Hi, we want a cheap robot vacuum for our household range: round, cordless, for people in small flats with hard floors. It should sweep along the skirting, suck up dust, hair, crumbs and fine sand, and wipe with a dry cloth that comes off for washing. Our buyers don't want an app. One button starts it and stops it, and it has to find its own way round a room and get itself away from walls and chair legs.

It must go under a sofa, so no more than 65 mm high, and no more than 260 mm across the body. Keep it under 700 g. It should sweep at least 10 mm beyond its own rim, travel at 0.2 m/s or better and run for an hour on a charge. Charging may take up to 4 hours, from the adapter we already ship: 5 V, 0.5 A, with a 3.5 x 1.35 mm barrel plug. The dust bin needs at least 0.15 litre and must empty without tools. The machine has to shut itself off when something jams or the battery runs low, and it must not run while it charges.

We'll sell about 200,000 a year under our own name, made under contract. Price decides this one, so every motor and every part has to earn its place. The maker is an injection moulder with a hand assembly line. Side actions in the moulds cost extra, so use them only where you must. Nobody on that line can program or calibrate electronics.

# The design

**What a small flat asks of it**

The machine is budgeted at 580 g, or 5.7 N. I put the driven wheels well forward, so they carry about half, 2.8 N. At a friction of 0.5 they push with at most 1.4 N. Rolling freely takes about 0.3 N. The steering has to tell those two forces apart.

**Turning away from a wall without electronics**

1. *One drive motor and a swivelling carrier.* The usual answer is two driven wheels with two motors, bumper switches and a processor. That adds a motor, a gear train and a program, and the line cannot load or check a program. Here both wheels are fast on one axle, in a carrier that turns freely about an upright shaft. A 24-tooth crown gear on that shaft drives a 12-tooth pinion on the axle. Each newton of thrust therefore twists the carrier with 14 mm x 24/12 = 28 mN m. When the wheels are blocked, the carrier walks round until they find a free way.

2. *A detent holds it straight.* A sprung plunger on the carrier sits in a V under the well's roof. Free travel twists with 0.3 x 28 = 8 mN m, and a wall with 1.4 x 28 = 39. I estimate that the V lets go at 18 mN m greased and 31 dry, between the two. The spring gives 3 N seated and 4.6 N after the plunger's 2.4 mm lift. No wire crosses the swivel.

3. *Gearing.* A bevel pair and three spur stages give 2.4 x 3 x 3.6 x 4.2 = 109 to the upright shaft, and 54 to the axle. At 8,800 rpm the 28 mm wheels turn at 162 rpm: 162 x 88 mm = 14.3 m/min, or 0.24 m/s. The size 130 motor is rated at 1 mN m. At 65% efficiency that is 1 x 109 x 0.65 = 71 mN m at the upright shaft, and 205 at stall. Swivelling asks up to 57 and the brushes 9, together 66. The motor lies on its side, level with the gears.

**Sweeping past the rim**

4. *Two brushes from the same motor.* The third gearbox shaft turns at about 340 rpm. It carries one of two meshing gears, so the brushes turn against each other and sweep inward at the front. Round belts run from 9 mm to 20 mm pulleys, which gives 150 rpm. The left brush is 69 mm from its gear. A gear train would need several wheels to bridge that, and something that slips when a brush catches a cord. The belt does both jobs.

5. *Reach.* Each brush axis lies 86 mm from the body's centre and the bristles reach 48 mm, so they sweep to 134 mm. To the side they reach 68 + 48 = 116 mm, just past the body's 115.2. Bristles of 45 mm would stop at 113 and leave a strip of 2 mm unswept along a wall.

**Air in 58 mm of height**

6. *A flat fan under the bin.* The impeller is 60 mm across. Stood on edge it would need 60 mm, 7 mm of ground clearance and two 1.8 mm walls, or 70.6 mm, over the 65 allowed. It lies flat instead, over its motor, and draws through a standpipe in the bin.

7. *A narrow floor slot.* The slot is 60 mm long and 4.5 to 6.5 mm wide, about 350 mm². The estimated 2.4 litres a second rise through it at 7 m/s. A 10 mm slot would drop that to 4 m/s. The nozzle's front wall stops 6.5 mm above the floor so that crumbs pass under it, and its rear wall stops at 2.5 mm. A soft scraper follows behind.

8. *The bin.* It lifts out under a hinged lid, by two finger bays. About 12,200 mm² of floor x 18.4 mm under the filter, less 35,000 mm³ for standpipe and inlet, leaves 0.19 litre. Foam gaskets seal its two ports.

**A cloth that does not steer**

9. The cloth's front is held on two 25 mm hook-and-loop pads, and its tail trails on the floor with an estimated 0.1 N. A plate pressing with 1 N would drag with 0.5 N and add 14 mN m to the carrier's twist. The total of 22 would lift the greased detent in open floor.

**One cell and one small board**

10. *Cell.* The motors draw 0.23 + 0.65 = 0.88 A. A 1.2 Ah 18650 cell gives 1.2/0.88 = 1.36 hours. An AA-size lithium cell of about 0.8 Ah would stop after 55 minutes. Charging at 0.4 A stays within the adapter.

11. *Board.* A latching switch under the button works one transistor for both motors. A comparator cuts them when the charger is plugged in, at 3.1 V, or when more than 1.4 A flows for a second. With the other motor running, either motor's stall exceeds that at 3.7 V: 1.2 + 0.65 or 1.9 + 0.23 A. Nothing is programmed. The board is drawn with its switch and sockets, but without its small components.

**How the pieces are made**

- Shells, bin, lid and covers: moulded ABS, mostly 1.5 to 1.8 mm thick. Top shell and chassis meet at 44 mm height. The top shell needs no side action; the chassis needs one, for the charging socket. The lid needs three, for its pin holes and catch, and the bin and its cover two each, for their snaps.
- Gears: moulded, with acetal against PA6 in every mesh. Both sets of teeth on a double gear lie in one mould half, so they stay concentric.
- Belt pulleys: acetal or PA6, with two slides for the groove, and two more for the barbs of the large ones.
- Shafts: headed from C10C wire. Collars and steps set where the pressed-on gears stop.
- Tyres and scraper: moulded TPE. Impeller and brush hubs: PP.
- Filter, cloth and foam gaskets: die-cut.
- Bought: two motors, cell, contacts, thermistor, switch, charging socket, connectors, belts, bristle tufts, hook-and-loop pads, idler pins and screws. There are only two screw sizes, 22 small and 6 large.

**Wires**

The fan's and the charging leads run through moulded forks on the chassis floor, and the cell's red lead through two on the cell bay. The drive motor's short leads have none. Both motors use one plug type, so swapping them does no harm. The charging and cell plugs differ from it in pitch, and from each other in ways.

**Order of assembly**

1. Load the gearbox, close it, add the brush gears and screw it over the carrier well.
2. From below, fit the carrier with its detent, press on the crown gear, lay in the axle and screw on the cap. Snap in the idlers.
3. Fit nozzle, scraper and clamp strip, then fan motor, impeller, exhaust grille and fan cover.
4. Fit charging socket, board, plugs, button, cell contacts and thermistor, then pulleys and belts.
5. Put the bin in the top shell, pin on the lid, screw on the front band and close the shells with six screws from below.
6. Add cell, hatch, brushes and cloth.

In use, the bin, cloth and brushes come off by hand. The cell is behind one screw, and the belts behind the six shell screws.

**Check against the brief**

- Across the body, at most 260 mm: met, 230.4 mm.
- Height, at most 65 mm: met, 58.2 mm over the boss on the front band.
- Mass under 700 g: met on the 580 g budget. My sum of the pieces is nearer 615 g, to be weighed.
- Sweep 10 mm past the rim: met, 19 mm at the front corners.
- Sweep along the skirting: to be tested. The tips reach 116 mm to the side and the body 115.2, but they may fall short of the wall when they bend. They must also stay clear of the cloth and the wheels: a wheel that has swivelled toward a brush comes within 70.6 - 23 = 47.6 mm of its axis, so the tips can graze it. The brush axes must move outward, which helps the reach too; how far has to be worked out, along with the belts.
- Speed 0.2 m/s: 0.24 calculated, to be tested.
- One hour's run: 1.36 hours calculated, to be tested.
- Charge within 4 hours on the shipped adapter: about 3.5 hours expected, to be tested. The socket fits the plug.
- Bin of 0.15 litre, emptied without tools: the emptying is met, the volume missed in use. There is room for 0.19 litre, but only about 0.1 litre lies below the lip of the inlet, so a fuller bin can spill back when the fan stops. A light flap must close the inlet then; whether it opens with dust lying on it, and crumbs and hair still pass, has to be tested.
- Dust, hair, crumbs and fine sand: to be tested. Coarse grit will stay on the floor.
- Dry cloth that comes off: met, but it wipes lightly. Whether 0.1 N is enough has to be tested.
- One button: met.
- Finding its way round a room, and getting away from walls and chair legs: to be tested. If the detent runs dry, it needs a floor friction of about 0.4 to let go (31/28/2.8).
- Shut-off when something jams: missed for a caught brush, whose belt slips while the motors run on. Toothed belts and pulleys must replace the round ones, so that a caught brush stalls the motor and trips the cut-off. That gives up the slip in item 4, so belts and gears have to be worked out for the stall. For a stalled motor, a low cell and charging: to be tested, the stall also just above 3.1 V with a clogged filter, when the motors draw least. There the drive motor stalls at 1.2 x 3.1/3.7 = 1.0 A, and the fan may not add the missing 0.4, so the cut-off needs a limit for each motor.
- 200,000 a year on a hand line without programming: the second is met, as the board has no processor. The volume isn't shown; assembly time and mould cavities have to be worked out.
- Low price: not costed. Pieces, moulds and hand time must be priced before release.

A risk I don't accept:
- Nothing senses stairs, and the robot could fall on someone below. Floor sensors must cut both motors early enough to stop it short of an edge; how many that takes, also for backing off a wall, how far it rolls on without a brake and how they read dark floors has to be tested.

Weak spots that stay open:
- The carrier has no seals against hair. Whether it needs them has to be tested.
- Swivelling uses nearly all of the motor's rated torque, so the gearing's losses have to be measured.
- If a cord jams wheels and carrier together, the smallest loaded gear teeth see about 65 MPa until the cut-off acts. That is close to what dry nylon bears, and above the roughly 45 MPa at which moist nylon yields. The third gear's pinion needs wider or coarser teeth.

To the buyer: the model that follows doesn't yet have the floor sensors, toothed belts or inlet flap. All three hold up its release, the sensors because a fall can injure and the others because your brief asks for what they do. So do the changes to brush axes, cut-off and third gear named above.

design.py (build123d, millimetres) builds the pieces and their assembly, and ends with product, the parts list, where each made piece names the folder of its shop programs. Its other words: bodies: what moves as one, the first standing still; joins: how the copies of a body hold; joints: a tree, each at 0 in the pose drawn; after: joints that move first; holds_by: the pair that keeps a setting, or hand, or load; lifted: off the floor for this move; stops: copies that meet at the end of a range; couples: gears, screws, belts and cables; followers: pushed along until they touch; rolls: how it runs on the floor; springs: their two ends; cables: drawn only; order: each copy with the way it comes from, and how far; show: about six seconds of the product at work; comes_out: pulls right out; along: threaded on before the wire is fixed; planet: wheels on a carrier; limbs: a latch, tab or flap that bends as part of its piece; yearly: how many are made in a year; spec: the ratings, loads, sizes and flows of such a product; drives: what moves each axis; tools: tool points with their payload. Part 1 of 3:

FILE: design.py
"""Round sweeping robot with a bump-and-go drive, two side brushes, a suction fan and a dry mop.

x is forward, y left, z up. Shells and gearbox pieces have their origin on the floor under their own axis.
"""
import math
from collections import namedtuple

from build123d import *


CUT, KEEP = Mode.SUBTRACT, Mode.INTERSECT
ON = (Align.CENTER, Align.CENTER, Align.MIN)
SIDES = (1, -1)  # left, right


def polar(r, angle, centre=(0, 0)):
    return centre[0] + r * math.cos(math.radians(angle)), centre[1] + r * math.sin(math.radians(angle))


def turned(point, angle, origin):
    """A point of a frame that lies at origin and is turned by angle."""
    return polar(point[1], angle + 90, polar(point[0], angle, origin))


# Mouldings
WALL = 1.8  # shells
THIN = 1.5  # inner pieces
RIB = 1.1
DRAFT = 1
FINE_DRAFT = 0.6  # ribs, bores and cores
PRESS = 0.06  # interference of steel in acetal, nylon and PP
KNURL_FIT = 0.02  # of knurled steel in ABS
RUN = 0.15  # play of a running fit
LEAD_IN = 0.3
SEAT_LEAD = 0.1  # of a bore whose face stops on a shaft's shoulder

# Body
BODY_R = 115
DECK_R = 106
FRONT_R = 107.6  # the body steps in behind the bumper
STEP_X = -10
BOTTOM_Z = 7
FLOOR_Z = BOTTOM_Z + WALL
WAIST_Z = 44  # seam between chassis and top shell
STEP_Z = 53
DECK_Z = 56
DECK_FRONT_X, DECK_FRONT_R = -7, 95.5  # the deck's front edge
DECK_CORNER = (-2, 95.4)
GROOVE_OFF, GROOVE_W, GROOVE_DEEP = 4.6, 6, 1.6  # middle from the lid's edge

# Bumper, a fixed band
BUMPER_TOP_Z, BUMPER_WAIST_Z = 57, 45
BUMPER_R = (115.2, 114.7, 110)  # at its foot, waist and top
BUMPER_IN_X, BUMPER_IN_R = -6, 101.5
BUMPER_END_X, BUMPER_END_LEAN = -5, 3
BUMPER_MITRE = ((-2.5, 111), (2.5, 100))  # its top ends along this line, in a bevelled wall
BOSS_X, BOSS_D, BOSS_Z = 106.5, 13, 58.2
BUMPER_SCREWS = [polar(103, a) for a in (-72, -14, 14, 72)]
BUMPER_SEAT_Z = 48
BUMPER_RIBS = (-60, -30, 30, 60)

# Lid
SEAM_X, LID_HALF, LID_TAPER = 36.4, 76, 7
LID_R, LID_T, LID_GAP = 104.6, 2, 0.6
LEDGE_Z = 53
HINGE_X, HINGE_Z = 31.4, 51.8
LUG_Y, LUG_W, LUG_R = 72.5, 5, 2.4
HINGE_PIN_Y, HINGE_PIN_L = 66, 14
LID_OPEN = round(2 * math.degrees(math.atan2(SEAM_X + LID_GAP - HINGE_X, DECK_Z - HINGE_Z)), 1)  # its top meets the deck's edge
NOTCH_X, NOTCH_W, NOTCH_Z = -102, 32, 49.5
CATCH_W, CATCH_T, CATCH_BARB, CATCH_Z, CATCH_BEND = 9, 1.3, 0.6, 40.5, 6.5
CATCH_X = NOTCH_X + WALL + 0.25
STRIKE_LEAD = (1.2, 2)  # wide and deep

# Button
BUTTON_X, BUTTON_SIZE, BUTTON_R = 60.3, (18, 24.5), 3.5
BUTTON_TOP_Z = 56.2
COLLAR_Z, BUTTON_PLAY, COLLAR_GAP = 51, 0.5, 0.6
BUTTON_FLANGE, BUTTON_SOCKET, BUTTON_SKIRT = 1.5, 0.9, 1.4
LAMP_X, LAMP_D = 66, 1.2

# Screws: thread, length, head diameter, head height
SMALL_SCREW = (2.3, 7, 4.4, 1.9)
SHELL_SCREW = (2.6, 8, 4.9, 2.15)
PILOT, CLEAR, SCREW_BOSS = 1.85, 2.6, 4.8  # for the small screw
SHELL_PILOT, SHELL_CLEAR, SHELL_BOSS = 2.1, 2.9, 5.4
SHELL_POSTS = [(x, s * y) for x, y in ((93, 35), (-20, 104.5), (-101, 25)) for s in SIDES]
POST_Z = 38  # the top shell's bosses stand on the chassis here
WALL_RIBS = (-172, -150, -132, -80, -35, 35, 80, 132, 172)

# Swivel drive
SWIVEL = (72, 0)
WELL_D, WELL_Z = 58, 29
ROOF_Z = WELL_Z + WALL
WHEEL_D, WHEEL_W, TRACK, TYRE_T = 28, 10, 36, 3
AXLE_Z = WHEEL_D / 2
AXLE_D, PIN_D = 3, 2
AXLE_END_D, PIN_END_D = 2.2, 1.5  # stepped ends, whose knurls pass through the bearings
COLLAR_D, PIN_COLLAR_D, COLLAR_T = 4.6, 3.4, 1  # the shafts' collars
CARRIER_R, CARRIER_W, CARRIER_TOP_Z = 21, 24, 25.5
THRUST_D, PILOT_HOLE = 9, 7.15  # the carrier's shoulder, and the hole in the well's roof
RELIEF_D, RELIEF_DEEP = 5.2, 0.7  # room in the bearings for the gate marks of crown gear and axle pinion; deep from the gear's face
CAP_SCREW_X, TROUGH_R = 12.6, 7.2
AXLE_SHOULDER, AXLE_HALF = CARRIER_W / 2 + 0.15, (TRACK + WHEEL_W) / 2
AXLE_MODULE, CROWN_TEETH, AXLE_TEETH = 0.7, 24, 12
CROWN_Z, CROWN_BACK_Z = (17.2, 22.4), 20.4  # ends of its bore; back of its teeth
AXLE_PINION_Z = (1.5, 5.9, 8.9, 9.9)  # hub, toe, heel and collar, from the swivel axis
UPRIGHT_Z = (17.2, 40.5)

# Detent, from the swivel axis: a cam under the well's roof, whose V faces forward, and a sprung plunger on the carrier
CAM_R, CAM_Z, CAM_FLANK_R, CAM_SLOPE = 7.4, 26, 5, 24
NOSE_R, NOSE_X = 1.2, 6.2  # seated in the V
CAM_LIFT = CAM_R + NOSE_R - NOSE_X
PLUNGER_X, PLUNGER_W, PLUNGER_H, PLUNGER_WALL = (9.3, 16.6), 6, 3, 1.2  # its fork
PLUNGER_Z = CARRIER_TOP_Z + 0.05
DETENT_D, DETENT_WIRE, DETENT_COILS, DETENT_FREE, DETENT_FITTED = 3, 0.35, 12, 13.5, 9  # the spring gives 3 N in the V and 4.6 N out of it
DETENT_X = PLUNGER_X[0] + PLUNGER_WALL
DETENT_Z = PLUNGER_Z + PLUNGER_H / 2

# Gearbox, in its own frame: origin on the brush shaft, x toward the motor. Its shafts run at 80 and 340 rpm in greased bores
MODULE, PINION, SHIFT, BACKLASH = 0.5, 10, 0.3, 0.09
BEVEL_TEETH, SECOND_TEETH, THIRD_TEETH, FINAL_TEETH, BRUSH_TEETH = 24, 30, 36, 42, 24
GEAR_RATIO = BEVEL_TEETH * SECOND_TEETH * THIRD_TEETH * FINAL_TEETH / PINION**4
BRUSH_GEAR_Y = MODULE * BRUSH_TEETH / 2
FINAL_CENTRES = MODULE * (PINION + FINAL_TEETH) / 2
FINAL_ANGLE = math.degrees(math.asin(BRUSH_GEAR_Y / FINAL_CENTRES))
BOX_AT, BOX_ANGLE = polar(FINAL_CENTRES, FINAL_ANGLE, SWIVEL), 105
SECOND_X = MODULE * (PINION + THIRD_TEETH) / 2
FIRST_X = SECOND_X + MODULE * (PINION + SECOND_TEETH) / 2
FINAL_AT = polar(FINAL_CENTRES, FINAL_ANGLE + 180 - BOX_ANGLE)
MATE_AT = polar(2 * BRUSH_GEAR_Y, -90 - BOX_ANGLE)
MOTOR_X = FIRST_X + 13.8
MOTOR_PINION_Z = (4.5, 6.7, 10.5)  # toe, heel and hub, from the first gear's axis
BOX_HALF, BOX_WALL = 11.8, 1.4
SPLIT_Z, BOX_TOP_Z = 37, 40.6
LOW_Z, HIGH_Z = (32.7, 35.5), (35.9, 38.7)  # the two levels of gears
END_PLAY = 0.3
GEAR_PIN_Z = ROOF_Z + 0.1
BOX_SCREWS = [(-19.4, 8), (46, 15), (46, -15)]
BOX_MOUNTS = [(-12.1, -13.3), (20, 19.3), (-12.2, 28)]

# Side brushes
BRUSH_X, BRUSH_Y, BRUSH_R = 53, 68, 48  # the tips reach just past the body's side
TUFT_ANGLES = [fan + step for fan in (0, 180) for step in (-29, 0, 29)]
TUFT_TIP, BRUSH_POSE = (9.5, 1.1), -85
TUFT_D, TUFT_DEEP, TUFT_Z = 2.2, 4.4, 5.6  # root
TUFT_SLOPE = 17  # of its hole: the floor bends the tip up by 5
HUB_R, HUB_RIM, HUB_Z, HUB_BOSS_Z = 13.5, 3, (2.4, 11), 12.5
RECESS_D, RECESS_Z = 32, 13
BELT_D, BELT_Z, SMALL_PULLEY, LARGE_PULLEY = 1.5, 48.4, 9, 20
VEE_ANGLE, VEE_ROOT, VEE_FLANGE = 40, 1, 0.6  # under and over the belt's middle; a belt passes between the small pulleys
PULLEY_Z = (46.6, 50.2)
BRUSH_GEAR_Z = (41, 45)
JOURNAL_D, JOURNAL_Z, SPINDLE_D, HEX_AF, HEX_Z = 7.6, 41, (4, 3.5), 3, (3.2, 12.2)
PRONG_SLIT, PRONG_L, PRONG_BARB, PRONG_Z = 1, 8, 0.4, 4.8  # the spindle's split tip
BELT_CENTRES = math.dist(BOX_AT, (BRUSH_X, BRUSH_Y))
BELT_ANGLE = math.degrees(math.atan2(BRUSH_Y - BOX_AT[1], BRUSH_X - BOX_AT[0]))

# Idlers
IDLER_X, IDLER_Y, IDLER_D = -60, 72, 24
IDLER_POCKET, IDLER_PIN_L = (26.4, 13), 20

# Fan, in its own frame: x along the outlet duct
FAN_AT, FAN_ANGLE = (-36, 0), 158
SPIRAL_R, SPIRAL_FROM, DUCT_W = (32, 39), -32, 22
VOLUTE_WALL, VOLUTE_Z, SKIRT_Z = 1.6, 21, 18.5
FAN_SCREWS = [polar(44.7, 257), polar(42.1, 147), polar(39.9, 52), (52, -11)]
FAN_MOTOR_Z, POCKET_Z = 24, 20.8
HOOK_W, HOOK_T, HOOK_BARB = 4, 1.2, 0.7  # the two hooks over the motor
IMPELLER_R, BLADES, IMPELLER_Z = 30, 14, 11.6
CONE_R, INLET_R, CONE_Z, INLET_Z = 29, 17, 30, 34.5
WIRE_SLOT = 3.4
GRILLE_ANGLE, GRILLE_W, GRILLE_Z = 150.5, 36, 10
GRILLE_SLOT, GRILLE_PITCH, GRILLE_SLOTS, GRILLE_ROWS = (13, 2.5), 3.7, 8, (18.2, 33.8)
DUCT_OPEN_R = 100  # from this radius of the body on the duct has no roof, and its air reaches the whole grille
VENT_X, VENT_SIZE, VENT_PITCH, VENTS = -102, (10, 4.5), 9, 4  # in the floor

# Intake and mop
INTAKE_X, INTAKE_L, INTAKE_W = 16, 60, (4.5, 6.5)  # rear face; width at the ends and in the middle
NOZZLE_WALL, NOZZLE_RIM = 1.2, 2.1  # under and over the floor
NOZZLE_Z, MOUTH_Z = 2.5, 6.5  # the foot of its rear and of its front wall
GASKET_T, GASKET_W, GASKET_SQUEEZE = 3, 3, 1
SCRAPER_X, SCRAPER_T, SCRAPER_L, SCRAPER_Z = 11.5, 1.2, 76, 0.3
STRIP_X, STRIP_BOSS_Z, SCRAPER_SQUEEZE = 3.7, 14.2, 0.3
STRIP_SCREWS = [(7.5, y) for y in (-28, 0, 28)]
PAD, PAD_T, PAD_AT, PAD_SEAT = 25, 1.5, (-8, 47), 0.4
MOP_X, MOP_SIZE, MOP_T, MOP_CORNER = 6, (84, 124), 2, 5  # front edge
MOP_HELD, MOP_BEND_R, MOP_SLOPE, MOP_SET = 28, 10, 15, 4  # behind its held front it slopes to the floor; free, its tail hangs MOP_SET degrees lower
MOP_Z = BOTTOM_Z + PAD_SEAT - 2 * PAD_T - MOP_T  # underside of the front
MOP_RAMP = (MOP_Z - (2 * MOP_BEND_R + MOP_T) * (1 - math.cos(math.radians(MOP_SLOPE)))) / math.sin(math.radians(MOP_SLOPE))

# Bin
BIN_FRONT_X, BIN_R, BIN_LEDGE, BIN_CORNER, BIN_GAP = 26.5, 95, 5, 8, 0.4
BIN_Z, BIN_RIM_Z, CHIMNEY_Z = 24.6, 51.3, 36
FILTER_Z, CLOTH_T, FRAME_T = 44.5, 0.5, 2
STANDPIPE_R = INLET_R + THIN + 0.25
SNAP_W, SNAP_Z, SNAP_BARB = 12, (47.6, 49.4), 0.5
GRIP_X, GRIP_Y, GRIP_W, GRIP_R, GRIP_EDGE = -34, 42, 26, 8, 6  # two finger bays, abreast of the bin's centre of mass
TAB_CORNER = 20  # the bin's front corners; the cover stands out over them as thumb tabs
LIP_WALL, LIP_LEAD = 1.3, (0.8, 1.4)  # the cover's lip; its lead-in, wide and high
GASKET_R = CONE_R + 0.8

# Cell, charging socket and board
CELL_D, CELL_L, CELL_AT, CELL_BUTTON = 18.4, 68, (-9.5, -85.3), (6.5, 1.8)  # 18650 with its protection board and a button top
CELL_Z = BOTTOM_Z + THIN + CELL_D / 2 + 0.05
CONTACT_W, CONTACT_H, CONTACT_T, CONTACT_TAB, SPRING_FITTED = 12, 15, 0.4, (3, 7), 4.5
CONTACT_X = (CELL_AT[0] - CELL_L / 2, CELL_AT[0] + CELL_L / 2 + SPRING_FITTED)  # faces of the plus and the minus plate
CONTACT_Z = BOTTOM_Z + THIN + 1.4  # the ledge that a plate stands on
CONTACT_TOP_Z = CONTACT_Z + CONTACT_H
LANCE_W, LANCE_OUT, LANCE_Z = 3, 0.6, (10.4, 13.4)
SPRING_FREE = 9
CONTACT_LIP = 1.2  # the plus plate lies behind two lips, so a cell that is put in backward cannot reach it
BAY_W, BAY_ROOF_Z = CELL_D + 0.8, CELL_Z + CELL_D / 2 + 0.5
THERMISTOR_AT, THERMISTOR_D, THERMISTOR_L = (10, CELL_AT[1]), 2.5, 5
THERMISTOR_Z = BAY_ROOF_Z + 0.6
HATCH_SCREW, HATCH_CUP_D, HATCH_CUP_Z = (-50.2, -88.5), 7.8, 10.5
TONGUE_X, TONGUE_W = 36.3, 8
WIRE_D, CLIP_H = 1.1, 5.5
CLIPS = {"charge": [(30, 60, FLOOR_Z, 135), (-5, 80, FLOOR_Z, 180)], "fan": [(20, -52, FLOOR_Z, 190), (-15, -54, FLOOR_Z, 180)],
         "cell": [(x, CELL_AT[1], BAY_ROOF_Z + 0.9, 180) for x in (0, -28)]}  # x, y, foot, the wires' heading
PORT_ANGLE, PORT_Z, PORT_SEAT_R, PORT_PANEL = 118, 30, 113.5, 1.4
BOARD_X, BOARD_HALF, BOARD_T = (39.5, 68.5), 30, 1.6
BOARD_POSTS = [(52, s * 16.5) for s in SIDES]
SWITCH_W, SWITCH_H, SWITCH_OUT, SWITCH_STEM, SWITCH_TRAVEL = 5.8, 7, 10, 2.8, 2
SWITCH_PINS = [(x, y) for y in (-2.25, 2.25) for x in (-2, 0, 2)]
BOARD_TOP_Z = BUTTON_TOP_Z - THIN - SWITCH_OUT
BOARD_Z = BOARD_TOP_Z - BOARD_T
Series = namedtuple("Series", "name pitch back mouth high beside plug_end")  # side-entry sockets, measured from their pins
PH, XH = Series("PH", 2, 1.35, 6.25, 4.8, 1.95, 8.1), Series("XH", 2.5, 2.3, 9.2, 6.1, 2.45, 11)  # JST
Socket = namedtuple("Socket", "x side series ways hole")
SOCKETS = {"cell": Socket(45, -1, XH, 3, 0.95), "charge": Socket(45, 1, XH, 2, 1), "fan": Socket(54, -1, PH, 2, 0.75), "drive": Socket(54, 1, PH, 2, 0.75)}  # only the motors' plugs are alike

# Motors: can diameter, length, end cap, terminals, shaft length, boss diameter, boss height
DRIVE_CAN, DRIVE_FLATS = (20.1, 25, 5, 3, 8, 6.1, 1.6), 15.1  # size 130
FAN_CAN = (24.4, 12.3, 2.5, 2.5, 6.5, 6, 1.2)  # size 300
BOX_END_X = MOTOR_X + DRIVE_CAN[1] + BOX_WALL + 0.1


# ---------------------------------------------------------------- shared features
def tapered(sketch, z0, z1, angle=DRAFT):
    """The sketch at z0, drawn to z1 and narrowing on the way by the draft angle."""
    way = math.copysign(1, z1 - z0)
    solid = Solid.extrude(sketch.face().moved(Location((0, 0, z0))), (0, 0, z1 - z0))
    walls = [f for f in solid.faces() if abs(f.normal_at().Z) < 0.5]
    return solid.draft(walls, Plane((0, 0, z0), z_dir=(0, 0, way)), angle) if angle else solid


def peg(d, z0, z1, angle=DRAFT):
    """A round boss or core of diameter d at z0 that narrows toward z1."""
    plane, high = Plane((0, 0, z0), z_dir=(0, 0, z1 - z0)), abs(z1 - z0)
    if not angle:
        return Solid.make_cylinder(d / 2, high, plane)
    return Solid.make_cone(d / 2, d / 2 - high * math.tan(math.radians(angle)), high, plane)


def spun(*profile):
    """A solid of revolution about z from (radius, z) corners."""
    with BuildPart() as solid:
        with BuildSketch(Plane.XZ):
            Polygon(*profile, align=None)
        revolve(axis=Axis.Z)
    return solid.part


def bore(d, z0, z1, lead=LEAD_IN, angle=0):
    """A hole with a lead-in at its mouth, z0."""
    return spun((0, z0), (d / 2 + lead, z0), (d / 2, z0 + math.copysign(lead, z1 - z0)), (d / 2 - abs(z1 - z0) * math.tan(math.radians(angle)), z1), (0, z1))


def pilot(z0, z1, d=PILOT):
    """The cored hole in which a tapping screw cuts its thread."""
    return bore(d, z0, z1, angle=FINE_DRAFT)


def oblong(x0, x1, y0, y1, r=0):
    with BuildSketch() as outline:
        with Locations(((x0 + x1) / 2, (y0 + y1) / 2)):
            Rectangle(abs(x1 - x0), abs(y1 - y0))
        if r:
            fillet(outline.vertices(), r)
    return outline.sketch


def slab(x0, x1, y0, y1, z0, z1, angle=0, r=0):
    return tapered(oblong(x0, x1, y0, y1, r), z0, z1, angle)


def across(y0, y1, *profile):
    """A profile of (x, z) corners, drawn along y."""
    with BuildPart() as solid:
        with BuildSketch(Plane.XZ.offset(-y0)):
            Polygon(*profile, align=None)
        extrude(amount=y1 - y0, dir=(0, 1, 0))
    return solid.part


def rod(d, start, end):
    way = Vector(end) - Vector(start)
    return Solid.make_cylinder(d / 2, way.length, Plane(start, z_dir=way))


def heading(angle, at=(0, 0)):
    return Location((*at, 0), (0, 0, angle))


BOX, FAN = heading(BOX_ANGLE, BOX_AT), heading(FAN_ANGLE, FAN_AT)
BRUSHES = [(BRUSH_X, s * BRUSH_Y) for s in SIDES]
IDLERS = [(IDLER_X, s * IDLER_Y) for s in SIDES]
PADS = [(PAD_AT[0], s * PAD_AT[1]) for s in SIDES]


# ---------------------------------------------------------------- outlines
def body_plan(inset=0):
    with BuildSketch() as plan:
        Circle(BODY_R - inset)
        add(oblong(-130, STEP_X - inset, -130, 130), mode=KEEP)
        Circle(FRONT_R - inset)
    return plan.sketch


def lid_half(x):
    return LID_HALF - (SEAM_X - x) * math.tan(math.radians(LID_TAPER))


def lid_plan(grow=0, front=SEAM_X):
    with BuildSketch() as plan:
        Polygon((front, -lid_half(front) - grow), (front, lid_half(front) + grow), (-125, lid_half(-125) + grow), (-125, -lid_half(-125) - grow), align=None)
    return plan.sketch


def well_plan(inset=0, front_corner=BIN_CORNER):
    """The mouth of the bin well, less inset."""
    with BuildSketch() as plan:
        add(lid_plan(-BIN_LEDGE - inset, BIN_FRONT_X - inset))
        Circle(BIN_R - inset, mode=KEEP)
        fillet(plan.vertices().group_by(Axis.X)[0], BIN_CORNER - inset)
        fillet(plan.vertices().group_by(Axis.X)[-1], front_corner - inset)
    return plan.sketch


def bin_plan(inset=0, front_corner=TAB_CORNER):
    """The bin's outline with its two finger bays, inset from the well's mouth."""
    half = GRIP_W / 2 + inset
    with BuildSketch() as plan:
        add(well_plan(inset, front_corner))
        for s in SIDES:
            add(oblong(GRIP_X - half, GRIP_X + half, s * (GRIP_Y - inset), s * BIN_R, GRIP_R + inset), mode=CUT)
        if inset < GRIP_EDGE:
            fillet([v for v in plan.vertices() if abs(v.X - GRIP_X) < half + 1 and abs(v.Y) > GRIP_Y + GRIP_R + 1], GRIP_EDGE - inset)
    return plan.sketch


def bin_inset(z):
    """How far the bin's inner face lies inside the well's mouth at height z."""
    return BIN_GAP + THIN + (BIN_RIM_Z - z) * math.tan(math.radians(DRAFT))


def intake_plan(grow=0):
    rear, end, middle, half = INTAKE_X - grow, INTAKE_X + INTAKE_W[0] + grow, INTAKE_X + INTAKE_W[1] + grow, INTAKE_L / 2 + grow
    with BuildSketch() as plan:
        with BuildLine():
            Polyline((end, half), (rear, half), (rear, -half), (end, -half))
            ThreePointArc((end, -half), (middle, 0), (end, half))
        make_face()
        fillet(plan.vertices(), 1.5 + grow)
    return plan.sketch


def intake_gasket_plan(grow=0):
    wide = GASKET_W + grow
    return oblong(INTAKE_X - wide, INTAKE_X + INTAKE_W[1] + wide, -INTAKE_L / 2 - wide, INTAKE_L / 2 + wide, 2 + grow)


def cam_plan():
    """A disc with a V between two round flanks, which lead the plunger home from 60 degrees on either side."""
    flanks = [polar(CAM_FLANK_R + NOSE_R, 180 - s * CAM_SLOPE, (NOSE_X, 0)) for s in SIDES]
    left, right = [(5 * x, 5 * y) for x, y in flanks]
    with BuildSketch() as plan:
        Circle(CAM_R)
        Polygon((0, 0), right, (2 * CAM_R, 0), left, align=None, mode=CUT)
        with Locations(*flanks):
            Circle(CAM_FLANK_R)
        Circle(CAM_R, mode=KEEP)
    return plan.sketch


def volute_plan(grow=0, reach=BODY_R - WALL - 0.7):
    """The fan's spiral and its duct, which ends at that radius of the body."""
    spiral = [polar(SPIRAL_R[0] + (SPIRAL_R[1] - SPIRAL_R[0]) * k / 6 + grow, SPIRAL_FROM - 20 + (290 - SPIRAL_FROM) * k / 6) for k in range(7)]
    with BuildSketch() as plan:
        with BuildLine():
            for k in (0, 2, 4):
                ThreePointArc(*spiral[k:k + 3])
            Line(spiral[6], spiral[0])
        make_face()
        add(oblong(0, 110, -SPIRAL_R[1] - grow, DUCT_W - SPIRAL_R[1] + grow))
        with Locations(polar(-FAN_AT[0], -FAN_ANGLE)):
            Circle(reach, mode=KEEP)
    return plan.sketch


def button_plan(grow=0):
    long, wide = (size / 2 + grow for size in BUTTON_SIZE)
    return oblong(-long, long, -wide, wide, BUTTON_R + grow)


def hatch_plan(grow=0):
    (x, y), rear, half = CELL_AT, CONTACT_X[0] - 1 - grow, BAY_W / 2 + 0.4 + grow
    with BuildSketch() as plan:
        add(oblong(HATCH_SCREW[0] - 4.3 - grow, CONTACT_X[1] + 1 + grow, y - half, y + half, 1))
        add(oblong(-60, rear, HATCH_SCREW[1] + 4.3 + grow, -60), mode=CUT)
        add(oblong(-60, rear, HATCH_SCREW[1] - 4.3 - grow, -110), mode=CUT)
        add(oblong(x, TONGUE_X - 0.2 + grow, y - TONGUE_W / 2 - grow, y + TONGUE_W / 2 + grow))
    return plan.sketch


def bay_body(grow=0, ends=-CONTACT_LIP, top=BAY_ROOF_Z + 1):
    """The cell's room: upright sides under a round roof. ends: how far it reaches past the contacts' faces."""
    (x, y), half, r = CELL_AT, BAY_W / 2 + grow, CELL_D / 2 + 1.1
    with BuildPart() as room:
        add(slab(CONTACT_X[0] - ends, CONTACT_X[1] + ends, y - half, y + half, BOTTOM_Z, top, FINE_DRAFT))
        with BuildSketch(Plane.YZ.offset(x)):
            with Locations((y, BAY_ROOF_Z - r)):
                Circle(r + grow)
                Rectangle(30, 20, align=(Align.CENTER, Align.MAX))
        extrude(amount=50, both=True, mode=KEEP)
    return room.part


def contact_places():
    """Frames of the plus and the minus contact: x points at the cell."""
    return [heading(turn, (x, CELL_AT[1])) for x, turn in zip(CONTACT_X, (0, 180))]


def bay_room():
    """The cell's room, and at each end an opening below the contact and a recess for the contact's lance."""
    with BuildPart() as room:
        add(bay_body())
        with Locations(*contact_places()):
            add(slab(-CONTACT_T - 0.05, 3, -4.3, 4.3, BOTTOM_Z, CONTACT_Z))
            add(slab(-CONTACT_T - LANCE_OUT - 0.2, 0, -LANCE_W / 2 - 0.6, LANCE_W / 2 + 0.6, BOTTOM_Z, LANCE_Z[1] + 0.1, FINE_DRAFT))
    return room.part


def contact_pocket(reach):
    """The slot into which a contact drops from above, its lead already soldered on. reach: the opening for its spring."""
    half, top = CONTACT_W / 2 + 0.15, BAY_ROOF_Z + WALL + 1
    with BuildPart() as pocket:
        add(slab(-CONTACT_T - 0.05, 0.35, -half, half, CONTACT_Z, top, -FINE_DRAFT))
        add(slab(0, reach, -4.3, 4.3, CONTACT_Z, top, -FINE_DRAFT))
    return pocket.part


def idler_room(grow=0):
    long, wide = (size / 2 + grow for size in IDLER_POCKET)
    with BuildPart() as room:
        add(slab(-long, long, -wide, wide, BOTTOM_Z, 30, DRAFT, 1.5 + grow))
        with BuildSketch(Plane.XZ):
            with Locations((0, IDLER_D / 2)):
                Circle(long + 0.3)
                Rectangle(40, 20, align=(Align.CENTER, Align.MAX))
        extrude(amount=20, both=True, mode=KEEP)
    return room.part


def grille_notch():
    return heading(GRILLE_ANGLE) * slab(BODY_R - 4.5, BODY_R + 3, -GRILLE_W / 2 - 0.15, GRILLE_W / 2 + 0.15, WAIST_Z, GRILLE_Z, FINE_DRAFT)


def motor_hook():
    """A spring finger that snaps over the edge of the fan motor's can."""
    r, z = FAN_CAN[0] / 2, FAN_MOTOR_Z + 0.15
    back = r + 0.1 + HOOK_T
    finger = across(-HOOK_W, HOOK_W, (r, FLOOR_Z), (back + 0.2, FLOOR_Z), (back, z + 1), (back - 0.4, z + 1.5), (r + 0.1, z + 1.5), (r - HOOK_BARB, z + 0.3), (r - HOOK_BARB, z), (r, z))
    return finger & slab(0, 20, -HOOK_W / 2, HOOK_W / 2, FLOOR_Z, z + 2, FINE_DRAFT)


def hook_core():
    """The hole through the floor from which a hook's barb is formed; it also airs the motor."""
    return slab(9.7, FAN_CAN[0] / 2 + 0.3, -HOOK_W / 2 - 0.3, HOOK_W / 2 + 0.3, BOTTOM_Z, FAN_MOTOR_Z + 0.15, FINE_DRAFT)


def port_core(reach):
    """Seat and hole of the charging socket: M8 neck with flats 7.3 apart."""
    with BuildPart() as core:
        add(rod(8.2, (PORT_SEAT_R - PORT_PANEL - 0.5, 0, PORT_Z), (PORT_SEAT_R, 0, PORT_Z)))
        add(slab(100, 120, -5, 5, PORT_Z - 3.75, PORT_Z + 3.75), mode=KEEP)
        add(rod(11, (PORT_SEAT_R, 0, PORT_Z), (reach, 0, PORT_Z)))
    return heading(PORT_ANGLE) * core.part


# ---------------------------------------------------------------- shells
def make_chassis():
    with BuildPart() as chassis:
        add(tapered(body_plan(), WAIST_Z, BOTTOM_Z))
        chamfer(chassis.faces().sort_by(Axis.Z)[0].edges(), 0.5)
        add(tapered(body_plan(WALL), WAIST_Z, FLOOR_Z), mode=CUT)
        for angle in WALL_RIBS:
            wall = (BODY_R if abs(angle) > 90 else FRONT_R) - WALL
            add(heading(angle) * slab(wall - 4, wall + 0.6, -0.8, 0.8, FLOOR_Z, 34, FINE_DRAFT))

        # posts for the six shell screws, each with a socket for the top shell's boss
        with Locations(*SHELL_POSTS):
            add(peg(9.2, FLOOR_Z, POST_Z + 2, FINE_DRAFT))
            add(peg(5.9, BOTTOM_Z, POST_Z - WALL, FINE_DRAFT), mode=CUT)
            add(bore(SHELL_BOSS + 0.25, POST_Z + 2, POST_Z), mode=CUT)
            add(peg(SHELL_CLEAR, POST_Z - WALL, POST_Z, 0), mode=CUT)

        # carrier well, with the detent's cam under its roof and the bosses of gearbox and board on it
        with Locations(SWIVEL):
            add(peg(WELL_D + 2 * WALL, FLOOR_Z, ROOF_Z))
            add(peg(WELL_D, BOTTOM_Z, WELL_Z), mode=CUT)
            add(tapered(cam_plan(), WELL_Z, CAM_Z, 0))
            add((peg(2 * CAM_R - 2.4, CAM_Z, WELL_Z, 0) - peg(PILOT_HOLE + 2.4, CAM_Z, WELL_Z, 0)) & slab(-CAM_R, 1.5, -CAM_R, CAM_R, CAM_Z, WELL_Z), mode=CUT)  # cored out
            add(bore(PILOT_HOLE, ROOF_Z, CAM_Z), mode=CUT)
        with Locations(*[turned(p, BOX_ANGLE, BOX_AT) for p in BOX_MOUNTS]):
            add(peg(SCREW_BOSS, ROOF_Z, SPLIT_Z))
            add(pilot(SPLIT_Z, ROOF_Z), mode=CUT)
        with Locations(*BOARD_POSTS):
            add(peg(SCREW_BOSS + 0.3, ROOF_Z, BOARD_Z))
            add(pilot(BOARD_Z, ROOF_Z + 1), mode=CUT)

        # brush recesses and spindle towers
        with Locations(*BRUSHES):
            add(peg(RECESS_D + 3.2, FLOOR_Z, RECESS_Z + WALL))
            add(peg(JOURNAL_D + 3.6, RECESS_Z, PULLEY_Z[0] - 0.05, FINE_DRAFT))
            add(peg(RECESS_D, BOTTOM_Z, RECESS_Z), mode=CUT)
            add(peg(JOURNAL_D + RUN, PULLEY_Z[0], RECESS_Z + 2.8, FINE_DRAFT), mode=CUT)
            add(bore(SPINDLE_D[1] + 0.25, RECESS_Z + 2.8, RECESS_Z, 0.5), mode=CUT)

        # idler pockets; each pin snaps past two beads into its slot
        with Locations(*IDLERS):
            add(idler_room(1.6))
            add(slab(-2.7, 2.7, -IDLER_PIN_L / 2 - 1.9, IDLER_PIN_L / 2 + 1.9, FLOOR_Z, IDLER_D / 2 + 2.7))
            add(idler_room(), mode=CUT)
            z, r = IDLER_D / 2, PIN_D / 2 + 0.03
            half = [(r + 0.15, BOTTOM_Z), (r, z - 2), (r - 0.2, z - 0.8), (r, z - 0.3), (r, z + 0.45), (0.45, z + r)]
            reach = IDLER_PIN_L / 2 + 0.3
            add(across(-reach - 1, reach + 1, *half, *[(-x, z) for x, z in reversed(half)]) & slab(-3, 3, -reach, reach, BOTTOM_Z, z + 2, DRAFT), mode=CUT)

        # fan: spiral wall, motor pocket and cover bosses
        with Locations(FAN):
            add(tapered(volute_plan(VOLUTE_WALL), FLOOR_Z, VOLUTE_Z, FINE_DRAFT))
            add(tapered(volute_plan(0, BODY_R - WALL - 0.7), VOLUTE_Z, FLOOR_Z, FINE_DRAFT), mode=CUT)
            add(slab(60, 82, 0.15 - SPIRAL_R[1], DUCT_W - SPIRAL_R[1] - 0.15, VOLUTE_Z, FLOOR_Z, FINE_DRAFT) & peg(2 * (BODY_R - WALL - 0.65), FLOOR_Z, VOLUTE_Z, 0).moved(FAN.inverse()), mode=CUT)
            with Locations(*FAN_SCREWS):
                add(peg(SCREW_BOSS + 0.2, FLOOR_Z, SKIRT_Z))
                add(pilot(SKIRT_Z, FLOOR_Z + 1), mode=CUT)
        with Locations(FAN_AT):
            seat = FAN_MOTOR_Z - FAN_CAN[1]
            add(peg(FAN_CAN[0] + 3.2, FLOOR_Z, POCKET_Z))
            add(peg(FAN_CAN[0] - 0.8, POCKET_Z, FLOOR_Z, FINE_DRAFT), mode=CUT)
            add(bore(FAN_CAN[0] - PRESS, POCKET_Z, seat + FAN_CAN[2] - 0.2), mode=CUT)
            with PolarLocations(FAN_CAN[0] / 2 - 1, 4, 45):
                add(slab(-1.2, 1.5, -0.6, 0.6, FLOOR_Z, seat))
            add(slab(-WIRE_SLOT / 2, WIRE_SLOT / 2, -40, -9, VOLUTE_Z, FLOOR_Z), mode=CUT)
            add([slab(s * WIRE_D * 1.05, s * (WIRE_D + 1.1), -32, -16, FLOOR_Z, FLOOR_Z + 1.6) for s in SIDES])  # a channel keeps the leads off the impeller
            add(slab(-9.3, -6.8, 1.3, 2.4, FLOOR_Z, seat))  # a terminal bears here, so the can cannot turn
            with PolarLocations(0, 2):
                add(slab(9.5, 15, -HOOK_W / 2 - 1.2, HOOK_W / 2 + 1.2, POCKET_Z, FLOOR_Z, FINE_DRAFT), mode=CUT)
                add(motor_hook())
                add(hook_core(), mode=CUT)

        # intake, scraper slit and clamp bosses
        add(tapered(intake_plan(NOZZLE_WALL + 0.15), BOTTOM_Z, FLOOR_Z, 0), mode=CUT)
        add(slab(SCRAPER_X - 0.1, SCRAPER_X + SCRAPER_T + 0.1, -SCRAPER_L / 2 - 0.3, SCRAPER_L / 2 + 0.3, BOTTOM_Z, FLOOR_Z), mode=CUT)
        with Locations(*STRIP_SCREWS):
            add(peg(SCREW_BOSS - 0.2, FLOOR_Z, STRIP_BOSS_Z))
            add(pilot(STRIP_BOSS_Z, BOTTOM_Z + 1), mode=CUT)

        # seats of the hook pads, and vents at the rear
        with Locations(*PADS):
            add(slab(-PAD / 2 - 0.3, PAD / 2 + 0.3, -PAD / 2 - 0.3, PAD / 2 + 0.3, BOTTOM_Z, BOTTOM_Z + PAD_SEAT), mode=CUT)
        with Locations((VENT_X, 0)):
            with GridLocations(0, VENT_PITCH, 1, VENTS):
                add(slab(-VENT_SIZE[0] / 2, VENT_SIZE[0] / 2, -VENT_SIZE[1] / 2, VENT_SIZE[1] / 2, BOTTOM_Z, FLOOR_Z, 0, 0.6), mode=CUT)

        # cell bay, with openings for the contacts, the thermistor and the hatch's tongue
        add(bay_body(WALL, 2.2, BAY_ROOF_Z + THIN))
        with Locations(HATCH_SCREW):
            add(peg(HATCH_CUP_D + 3.8, FLOOR_Z, HATCH_CUP_Z + 1.6))
            add(peg(SCREW_BOSS + 0.2, HATCH_CUP_Z, HATCH_CUP_Z + 8))
            add(peg(HATCH_CUP_D + 0.4, BOTTOM_Z, HATCH_CUP_Z), mode=CUT)
            add(pilot(HATCH_CUP_Z, HATCH_CUP_Z + 6.5), mode=CUT)
        add(bay_room(), mode=CUT)
        add(tapered(hatch_plan(0.2), BOTTOM_Z, BOTTOM_Z + THIN, 0), mode=CUT)
        add(slab(CONTACT_X[1] + 2.2, TONGUE_X, CELL_AT[1] - TONGUE_W / 2 - 0.2, CELL_AT[1] + TONGUE_W / 2 + 0.2, BOTTOM_Z, FLOOR_Z), mode=CUT)
        add([place * contact_pocket(reach) for place, reach in zip(contact_places(), (CONTACT_LIP + 0.5, SPRING_FREE + 0.5))], mode=CUT)
        with Locations(THERMISTOR_AT):
            add(peg(THERMISTOR_D + 2.6, THERMISTOR_Z, THERMISTOR_Z + 3))
            add(bore(THERMISTOR_D + 0.15, THERMISTOR_Z + 3, THERMISTOR_Z), mode=CUT)
            add(peg(1.2, BAY_ROOF_Z - 1, THERMISTOR_Z, 0), mode=CUT)

        # forks that hold the wires down
        for x, y, z, turn in (clip for clips in CLIPS.values() for clip in clips):
            with Locations(heading(turn, (x, y))):
                add(slab(-0.6, 0.6, -2.8, 2.8, z, z + CLIP_H, FINE_DRAFT))
                add(slab(-1, 1, -WIRE_D / 2 - 0.08, WIRE_D / 2 + 0.08, z + CLIP_H, z + 1.1, FINE_DRAFT), mode=CUT)

        # exhaust notch and charging socket, both in the left rear quarter
        add(grille_notch() - peg(2 * (BODY_R - WALL - 0.65), FLOOR_Z, WAIST_Z, 0), mode=CUT)
        with Locations(heading(PORT_ANGLE)):
            add(slab(PORT_SEAT_R - PORT_PANEL - 0.2, BODY_R - 1.5, -7, 7, FLOOR_Z, PORT_Z + 7, FINE_DRAFT))
        add(port_core(BODY_R + 1), mode=CUT)
    return chassis.part


def top_body(inset=0):
    """The top shell as one solid, or with inset the room under it."""
    slant = inset * math.hypot(1, (BODY_R - DECK_R) / (DECK_Z - WAIST_Z))
    top = DECK_Z - inset
    with BuildPart() as body:
        with BuildSketch(Plane.XZ) as profile:
            edge = BODY_R - slant - (BODY_R - DECK_R) * (top - WAIST_Z) / (DECK_Z - WAIST_Z)
            Polygon((0, WAIST_Z), (BODY_R - slant, WAIST_Z), (edge, top), (0, top), align=None)
            fillet(profile.vertices().group_by(Axis.Y)[-1].sort_by(Axis.X)[-1], 3 - inset)
        revolve(axis=Axis.Z)
        with BuildSketch() as rear:
            corners = [(DECK_CORNER[0] - inset, DECK_CORNER[1]), (STEP_X - inset, DECK_R + 0.5), (STEP_X - inset, 130), (-130, 130)]
            Polygon(*corners, *[(x, -y) for x, y in reversed(corners)], align=None)
        add(tapered(rear.sketch, WAIST_Z, DECK_Z + 1), mode=KEEP)
        add(peg(2 * (FRONT_R - inset), WAIST_Z, STEP_Z - inset) & slab(STEP_X - 3, 130, -130, 130, WAIST_Z, DECK_Z))
        with Locations((DECK_FRONT_X, 0)):
            add(peg(2 * (DECK_FRONT_R - inset) + 0.4, WAIST_Z, top))
    return body.part


def groove(wide, deep):
    """A round-bottomed groove along the lid's left edge."""
    start = (SEAM_X, LID_HALF + GROOVE_OFF, DECK_Z)
    with BuildPart() as cutter:
        with BuildSketch(Plane(start, x_dir=(*polar(1, 90 + LID_TAPER), 0), z_dir=(*polar(1, LID_TAPER), 0)).offset(8)):
            with BuildLine():
                ThreePointArc((-wide / 2, 0), (0, -deep), (wide / 2, 0))
                Polyline((wide / 2, 0), (wide / 2, 1), (-wide / 2, 1), (-wide / 2, 0))
            make_face()
        extrude(amount=-135)
    return cutter.part


def hinge_slot():
    """The opening in which the lid's front edge and lugs swing."""
    front, outer, inner = SEAM_X + LID_GAP, LID_HALF + LID_GAP, LUG_Y - LUG_W / 2 - 0.3
    way_in = HINGE_PIN_Y - HINGE_PIN_L - 1.5  # the pins are pushed in from here
    corners = [(front, outer), (HINGE_X - 3.2, outer), (HINGE_X - 3.2, inner), (HINGE_X + 0.8, inner),
               (HINGE_X + 0.8, HINGE_PIN_Y), (HINGE_X - 1.4, HINGE_PIN_Y), (HINGE_X - 1.4, way_in), (HINGE_X + 0.8, way_in)]
    with BuildSketch() as plan:
        Polygon(*corners, *[(x, -y) for x, y in reversed(corners)], align=None)
    return tapered(plan.sketch, DECK_Z, WAIST_Z + 2, FINE_DRAFT)


def finger_notch():
    with BuildPart() as notch:
        add(slab(-125, NOTCH_X, -NOTCH_W / 2, NOTCH_W / 2, LEDGE_Z, NOTCH_Z, 15, 4))
        fillet(notch.faces().sort_by(Axis.Z)[0].edges(), 2.5)
    return notch.part


def catch_slot():
    return slab(NOTCH_X + WALL, -BIN_R - WALL - 0.1, -CATCH_W / 2 - 1, CATCH_W / 2 + 1, LEDGE_Z, CATCH_Z, FINE_DRAFT)


def make_top_shell():
    under = LEDGE_Z - WALL
    with BuildPart() as room:  # the inside, less all that hangs in it
        add(top_body(WALL))
        add(tapered(lid_plan(LID_GAP + WALL, SEAM_X - 2), DECK_Z, under), mode=CUT)
        backing = groove(GROOVE_W + 3.4, GROOVE_DEEP + 1.3) & peg(2 * DECK_FRONT_R + 20, WAIST_Z, DECK_Z, 0)
        add([backing, backing.mirror(Plane.XZ)], mode=CUT)
        add(slab(-125, NOTCH_X + WALL + 0.1, -NOTCH_W / 2 - WALL, NOTCH_W / 2 + WALL, LEDGE_Z, NOTCH_Z - WALL, DRAFT, 3), mode=CUT)
        with Locations(*BUMPER_SCREWS):
            add(peg(SCREW_BOSS + 3.4, STEP_Z, BUMPER_SEAT_Z - THIN), mode=CUT)
        for s in SIDES:  # each hinge pin lies on a shelf inside the lug and under a saddle outside it
            add(slab(BIN_FRONT_X - 5, HINGE_X + 1.5, s * (HINGE_PIN_Y + 0.1), s * (LUG_Y - LUG_W / 2), LEDGE_Z, HINGE_Z - 2.6), mode=CUT)
            add(slab(HINGE_X - 2.8, HINGE_X + 2.8, s * LID_HALF, s * (HINGE_PIN_Y + HINGE_PIN_L + 0.5), DECK_Z, HINGE_Z - 1.4), mode=CUT)

    with BuildPart() as shell:
        add(top_body())
        add(room.part, mode=CUT)
        add(tapered(well_plan(-WALL), LEDGE_Z, BIN_Z - 1.6))
        add(slab(NOTCH_X, CATCH_X + 0.2, -CATCH_W / 2 - 0.8, CATCH_W / 2 + 0.8, LEDGE_Z, CATCH_Z, FINE_DRAFT))  # strike of the catch
        with Locations(*SHELL_POSTS):
            add(peg(SHELL_BOSS + 0.3, WAIST_Z + 7.6, POST_Z, FINE_DRAFT))
        for x, y in SHELL_POSTS[2:4]:
            add(Location((x, y)) * peg(SHELL_BOSS + 0.3, WAIST_Z + 7.6, DECK_Z - 0.5, -FINE_DRAFT) & top_body(0.6))
        for x, y in SHELL_POSTS:
            add(Location((x, y)) * pilot(POST_Z, under + (2.3 if abs(y) > LID_HALF else -0.5), SHELL_PILOT), mode=CUT)

        # lid recess, grooves, finger notch and the slot of the catch
        add(tapered(lid_plan(LID_GAP, SEAM_X - 2), DECK_Z, LEDGE_Z), mode=CUT)
        flute = groove(GROOVE_W, GROOVE_DEEP) & (peg(2 * DECK_R - 6, WAIST_Z, DECK_Z + 1, 0) & Location((DECK_FRONT_X - 14, 0)) * peg(2 * DECK_R - 4, WAIST_Z, DECK_Z + 1, 0))
        add([flute, flute.mirror(Plane.XZ)], mode=CUT)
        add(finger_notch(), mode=CUT)
        add(catch_slot(), mode=CUT)
        strike, (wide, deep) = NOTCH_X + WALL, STRIKE_LEAD
        add(across(-CATCH_W / 2 - 0.9, CATCH_W / 2 + 0.9, (strike - wide, LEDGE_Z), (strike + 0.1, LEDGE_Z - deep), (strike + 0.1, LEDGE_Z)), mode=CUT)

        # bin well with its two air ports
        add(tapered(well_plan(), LEDGE_Z, BIN_Z), mode=CUT)
        add(tapered(intake_gasket_plan(0.4), BIN_Z - 1.6, BIN_Z, 0), mode=CUT)
        with Locations(FAN_AT):
            add(peg(2 * (GASKET_R + GASKET_W + 0.7), BIN_Z - 1.6, BIN_Z, 0), mode=CUT)

        # hinge
        add(hinge_slot(), mode=CUT)
        edge, r = SEAM_X + LID_GAP, PIN_D / 2 + 0.05
        add(across(-LID_HALF - 0.5, LID_HALF + 0.5, (edge - 0.1, DECK_Z - 0.8), (edge - 0.1, DECK_Z - 2), (edge + 0.7, DECK_Z - 2)), mode=CUT)
        ledge = HINGE_PIN_Y - HINGE_PIN_L  # its corner is cut back inside the lid's swing
        add(across(-ledge, ledge, (HINGE_X - 0.8, LEDGE_Z), (HINGE_X + 0.9, HINGE_Z), (HINGE_X + 0.9, LEDGE_Z)), mode=CUT)
        for s in SIDES:
            add(slab(HINGE_X - r, HINGE_X + 2, s * (HINGE_PIN_Y - 0.5), s * LUG_Y, LEDGE_Z, HINGE_Z - r), mode=CUT)
            add(rod(2 * r, (HINGE_X, s * LID_HALF, HINGE_Z), (HINGE_X, s * (LID_HALF + 6), HINGE_Z)), mode=CUT)
            add(slab(HINGE_X - r, HINGE_X + r, s * LID_HALF, s * (LID_HALF + 6), HINGE_Z - 2, HINGE_Z), mode=CUT)

        # button collar with its bevelled surround; it stands clear of the button, which the switch guides
        with Locations((BUTTON_X, 0)):
            add(tapered(button_plan(COLLAR_GAP + THIN), DECK_Z - WALL, COLLAR_Z))
            add(tapered(button_plan(COLLAR_GAP), COLLAR_Z, DECK_Z, FINE_DRAFT), mode=CUT)
            add(tapered(button_plan(COLLAR_GAP + 0.6), COLLAR_Z, COLLAR_Z + 1.2, 30), mode=CUT)  # lead-in
            add(tapered(button_plan(1.6), DECK_Z, DECK_Z - 1, 55), mode=CUT)

        # sockets for the bumper's bosses, pegs that keep the pulleys down, and a tab behind the grille
        with Locations(*BUMPER_SCREWS):
            add(peg(SCREW_BOSS + 0.45, STEP_Z, BUMPER_SEAT_Z), mode=CUT)
            add(peg(CLEAR, BUMPER_SEAT_Z - THIN, BUMPER_SEAT_Z, 0), mode=CUT)
        with Locations(*BRUSHES):
            with Locations((-3, 0)):
                add(peg(2.4, DECK_Z - WALL, PULLEY_Z[1] + 0.3))
        with Locations(heading(GRILLE_ANGLE)):
            add(slab(BODY_R - WALL - 1.6, BODY_R - WALL - 0.2, -4, 4, WAIST_Z + 2.6, WAIST_Z - 2.5, FINE_DRAFT))
    return shell.part


def bumper_body(inset=0):
    """The front half of a drum, or with inset the room inside it."""
    foot, waist, top = BUMPER_R
    with BuildPart() as body:
        with BuildSketch(Plane.XZ) as profile:
            Polygon((0, BOTTOM_Z), (foot - inset, BOTTOM_Z), (waist - inset, BUMPER_WAIST_Z - 0.2 * inset), (top - 0.67 * inset, BUMPER_TOP_Z - inset), (0, BUMPER_TOP_Z - inset), align=None)
            fillet(profile.vertices().group_by(Axis.Y)[-1].sort_by(Axis.X)[-1], 0.5 if inset else 2.5)
        revolve(axis=Axis.Z)
        split(bisect_by=Plane((BUMPER_END_X, 0, BOTTOM_Z), z_dir=(1, 0, -math.tan(math.radians(BUMPER_END_LEAN)))))
    return body.part


def bumper_mitres(grow, z0, z1, angle):
    """What is cut from the two ends of the bumper's top."""
    (x0, y0), (x1, y1) = BUMPER_MITRE
    with BuildSketch() as plan:
        Polygon((x1 + grow, y1), (x0 + grow, y0), (-20, y0), (-20, y1), align=None)
    left = tapered(plan.sketch, z0, z1, angle)
    return [left, left.mirror(Plane.XZ)]

def make_bumper():
    with BuildPart() as room:
        add(bumper_body(WALL))
        with Locations((BUMPER_IN_X, 0)):
            add(peg(2 * (BUMPER_IN_R + THIN), BUMPER_TOP_Z, STEP_Z) & slab(-130, 130, -130, 130, STEP_Z, BUMPER_TOP_Z), mode=CUT)
        add(bumper_mitres(2.4, BUMPER_TOP_Z, STEP_Z, DRAFT), mode=CUT)
        with Locations(*BUMPER_SCREWS):
            add(peg(SCREW_BOSS + 0.3, BUMPER_TOP_Z, BUMPER_SEAT_Z), mode=CUT)
        with Locations(*[heading(a) for a in BUMPER_RIBS]):  # they take a knock into the chassis wall
            add(slab(FRONT_R, BODY_R, -0.8, 0.8, BUMPER_TOP_Z, 28, FINE_DRAFT), mode=CUT)
    with BuildPart() as bumper:
        add(bumper_body())
        with Locations((BOSS_X, 0)):
            add(boss_button())
        add(room.part, mode=CUT)
        with Locations((BOSS_X, 0)):
            add(peg(BOSS_D - 2 * WALL, BUMPER_WAIST_Z, BOSS_Z - 2.1), mode=CUT)
        with Locations((BUMPER_IN_X, 0)):
            add(spun((0, STEP_Z), (BUMPER_IN_R, STEP_Z), (BUMPER_IN_R + 0.2, BUMPER_TOP_Z - 0.6), (BUMPER_IN_R + 0.8, BUMPER_TOP_Z), (0, BUMPER_TOP_Z)), mode=CUT)
        add(bumper_mitres(0, BUMPER_TOP_Z, STEP_Z, 12), mode=CUT)
        with Locations(*BUMPER_SCREWS):
            add(pilot(BUMPER_SEAT_Z, BUMPER_TOP_Z - WALL), mode=CUT)
    return bumper.part


def boss_button():
    """The round boss on the bumper: a ring round a shallow dome."""
    r = BOSS_D / 2
    with BuildPart() as boss:
        with BuildSketch(Plane.XZ):
            with BuildLine():
                Polyline((0, BOSS_Z), (0, BUMPER_WAIST_Z + 2), (r + 0.3, BUMPER_WAIST_Z + 2), (r, BOSS_Z - 0.4), (r - 0.3, BOSS_Z), (r - 0.8, BOSS_Z), (r - 1.1, BOSS_Z - 0.9))
                RadiusArc((0, BOSS_Z), (r - 1.1, BOSS_Z - 0.9), 16.7)
            make_face()
        revolve(axis=Axis.Z)
    return boss.part


def make_lid():
    slope = (BODY_R - DECK_R) / (DECK_Z - WAIST_Z)
    under, hook = DECK_Z - LID_T, CATCH_Z - 0.05
    with BuildPart() as lid:
        add(spun((0, LEDGE_Z), (LID_R + slope * LID_T, LEDGE_Z), (LID_R + slope * LID_T, under), (LID_R, DECK_Z), (0, DECK_Z)))
        add(tapered(lid_plan(), LEDGE_Z, DECK_Z, 0), mode=KEEP)
        chamfer(lid.edges().filter_by(GeomType.LINE).group_by(Axis.Z)[-1], 0.4)
        add(tapered(lid_plan(-THIN, SEAM_X + 1), LEDGE_Z, under, 0), mode=CUT)  # leaves a rim at each side, and a gap under the rear edge
        add(slab(HINGE_X, SEAM_X + 1, -80, 80, LEDGE_Z, under), mode=CUT)
        for x in (-55, -15):  # stiffening ribs, which also keep the bin down
            add(slab(x - RIB / 2, x + RIB / 2, -lid_half(x) + 1, lid_half(x) - 1, LEDGE_Z, under))
        add(slab(HINGE_X - 30, HINGE_X + 0.5, -80, 80, LEDGE_Z, under) & tapered(lid_plan(), LEDGE_Z, under, 0))  # a thicker strip spreads the lugs' load
        for s in SIDES:  # hinge lugs
            y0, y1 = s * LUG_Y - LUG_W / 2, s * LUG_Y + LUG_W / 2
            add(rod(2 * LUG_R, (HINGE_X, y0, HINGE_Z), (HINGE_X, y1, HINGE_Z)))
            add(slab(HINGE_X - LUG_R, HINGE_X + LUG_R, y0, y1, HINGE_Z, under))
            add(rod(PIN_D - KNURL_FIT, (HINGE_X, y0, HINGE_Z), (HINGE_X, y1, HINGE_Z)), mode=CUT)
        # catch: its pointed tip finds the slot; its barb is sloped both ways, and a finger in the notch pulls it free with 6 N
        face, back = CATCH_X, CATCH_X + CATCH_T
        tip = face - 0.12 - CATCH_BARB
        add(across(-CATCH_W / 2, CATCH_W / 2, (tip - 0.1, under), (tip - 0.1, LEDGE_Z), (face, LEDGE_Z), (face, hook + 0.1), (tip, hook - 0.5), (tip, hook - 0.75),
                   (back - 0.75, hook - 2.9), (back - 0.15, hook - 2.9), (back, under)))
    return lid.part


def make_button():
    flange, under = COLLAR_Z - BUTTON_PLAY, BUTTON_TOP_Z - THIN
    with BuildPart() as button:
        add(tapered(button_plan(0.1), flange, BUTTON_TOP_Z))
        fillet(button.faces().sort_by(Axis.Z)[-1].edges(), 0.6)
        add(tapered(button_plan(BUTTON_FLANGE), flange - 1.2, flange, 0))  # trapped under the collar
        add(tapered(button_plan(-1.2), flange - 1.2, under), mode=CUT)
        mouth, half = under - BUTTON_SOCKET, (SWITCH_STEM - PRESS) / 2
        inside = (SWITCH_W + RUN) / 2
        outside = inside + BUTTON_SKIRT
        add(slab(-outside, outside, -outside, outside, under, flange - 1.2, FINE_DRAFT))  # a skirt slides on the switch's body and takes a push on the button's edge
        add(slab(-inside, inside, -inside, inside, mouth, flange - 1.2, -FINE_DRAFT), mode=CUT)
        add(slab(-inside - LEAD_IN, inside + LEAD_IN, -inside - LEAD_IN, inside + LEAD_IN, flange - 1.2, flange - 0.6, 30), mode=CUT)
        add(slab(-half, half, -half, half, mouth, under), mode=CUT)  # socket for its stem
        with Locations((LAMP_X - BUTTON_X, 0)):
            add(peg(LAMP_D, under, BUTTON_TOP_Z, 0), mode=CUT)
    return button.part


def make_hatch():
    y = CELL_AT[1]
    with BuildPart() as hatch:
        add(tapered(hatch_plan(), BOTTOM_Z, BOTTOM_Z + THIN, 0))
        add(across(y - TONGUE_W / 2, y + TONGUE_W / 2, (TONGUE_X - 2, BOTTOM_Z + THIN), (TONGUE_X - 0.2, BOTTOM_Z + THIN), (TONGUE_X - 0.2, FLOOR_Z + 0.2),
                   (TONGUE_X + 1.4, FLOOR_Z + 0.2), (TONGUE_X + 2.2, FLOOR_Z + 0.6), (TONGUE_X + 2.2, FLOOR_Z + 1.5), (TONGUE_X - 2, FLOOR_Z + 1.5)))
        with Locations(HATCH_SCREW):
            add(peg(HATCH_CUP_D, BOTTOM_Z + THIN, HATCH_CUP_Z))
            add(peg(5, BOTTOM_Z, HATCH_CUP_Z - THIN), mode=CUT)
            add(peg(CLEAR, BOTTOM_Z, HATCH_CUP_Z, 0), mode=CUT)
    return hatch.part


def make_grille():
    """Its x runs out from the body's axis. Flanges behind the chassis wall keep it in its notch."""
    half = GRILLE_W / 2
    with BuildPart() as grille:
        add(peg(2 * BODY_R, WAIST_Z, GRILLE_Z))
        add(slab(100, 120, -half, half, WAIST_Z, GRILLE_Z, FINE_DRAFT), mode=KEEP)
        add(peg(2 * (BODY_R - WALL), WAIST_Z, GRILLE_Z), mode=CUT)
        ring = peg(2 * (BODY_R - WALL), WAIST_Z, GRILLE_Z) - peg(2 * (BODY_R - WALL - 1.2), WAIST_Z, GRILLE_Z)
        add([ring & slab(100, 120, s * (half - 2), s * (half + 2.5), GRILLE_Z, WAIST_Z) for s in SIDES])
        with BuildSketch(Plane.YZ.offset(100)):
            with Locations(*[(0, z) for z in GRILLE_ROWS]):
                with GridLocations(GRILLE_PITCH, 0, GRILLE_SLOTS, 1):
                    SlotOverall(*GRILLE_SLOT, rotation=90)
        extrude(amount=20, mode=CUT)
    return grille.part


# ---------------------------------------------------------------- air path
def make_nozzle():
    """Its mouth is raked, so that crumbs pass under the front wall and meet the rear one."""
    with BuildPart() as nozzle:
        add(tapered(intake_plan(NOZZLE_WALL), FLOOR_Z, NOZZLE_Z, FINE_DRAFT))
        add(tapered(intake_plan(NOZZLE_RIM), FLOOR_Z, BIN_Z - GASKET_T + GASKET_SQUEEZE, FINE_DRAFT))
        add(slab(INTAKE_X - 1, INTAKE_X + 5, -INTAKE_L / 2 - 7, INTAKE_L / 2 + 7, FLOOR_Z, FLOOR_Z + THIN, 0, 1))  # ears under the clamp strip
        add(tapered(intake_plan(), NOZZLE_Z, BIN_Z, FINE_DRAFT), mode=CUT)
        add(across(-INTAKE_L, INTAKE_L, (INTAKE_X + 1.8, NOZZLE_Z), (INTAKE_X + 12, NOZZLE_Z), (INTAKE_X + 12, MOUTH_Z), (INTAKE_X + 3, MOUTH_Z)), mode=CUT)
    return nozzle.part


def make_intake_gasket():
    """Stuck under the bin, and drawn free; the nozzle's rim sinks into it by a third."""
    with BuildPart() as gasket:
        with BuildSketch():
            add(intake_gasket_plan())
            add(intake_plan(), mode=CUT)
        extrude(amount=GASKET_T)
    return gasket.part


def make_fan_gasket():
    """Stuck on the fan cover round its cone, and drawn free; the bin squeezes it by nearly a third."""
    with BuildPart() as gasket:
        with BuildSketch():
            Circle(GASKET_R + GASKET_W)
            Circle(GASKET_R, mode=CUT)
        extrude(amount=GASKET_T)
    return gasket.part


def make_scraper():
    """Its flange is drawn free; the clamp strip squeezes it by a sixth."""
    front, top = SCRAPER_X + SCRAPER_T, FLOOR_Z + THIN + SCRAPER_SQUEEZE
    with BuildPart() as scraper:
        add(across(-SCRAPER_L / 2, SCRAPER_L / 2, (STRIP_X, FLOOR_Z), (SCRAPER_X, FLOOR_Z), (SCRAPER_X + 0.15, SCRAPER_Z), (front - 0.4, SCRAPER_Z),
                   (front, FLOOR_Z), (front, top), (STRIP_X, top)))
        with Locations(*STRIP_SCREWS):
            add(peg(SCREW_BOSS, FLOOR_Z, top, 0), mode=CUT)
    return scraper.part
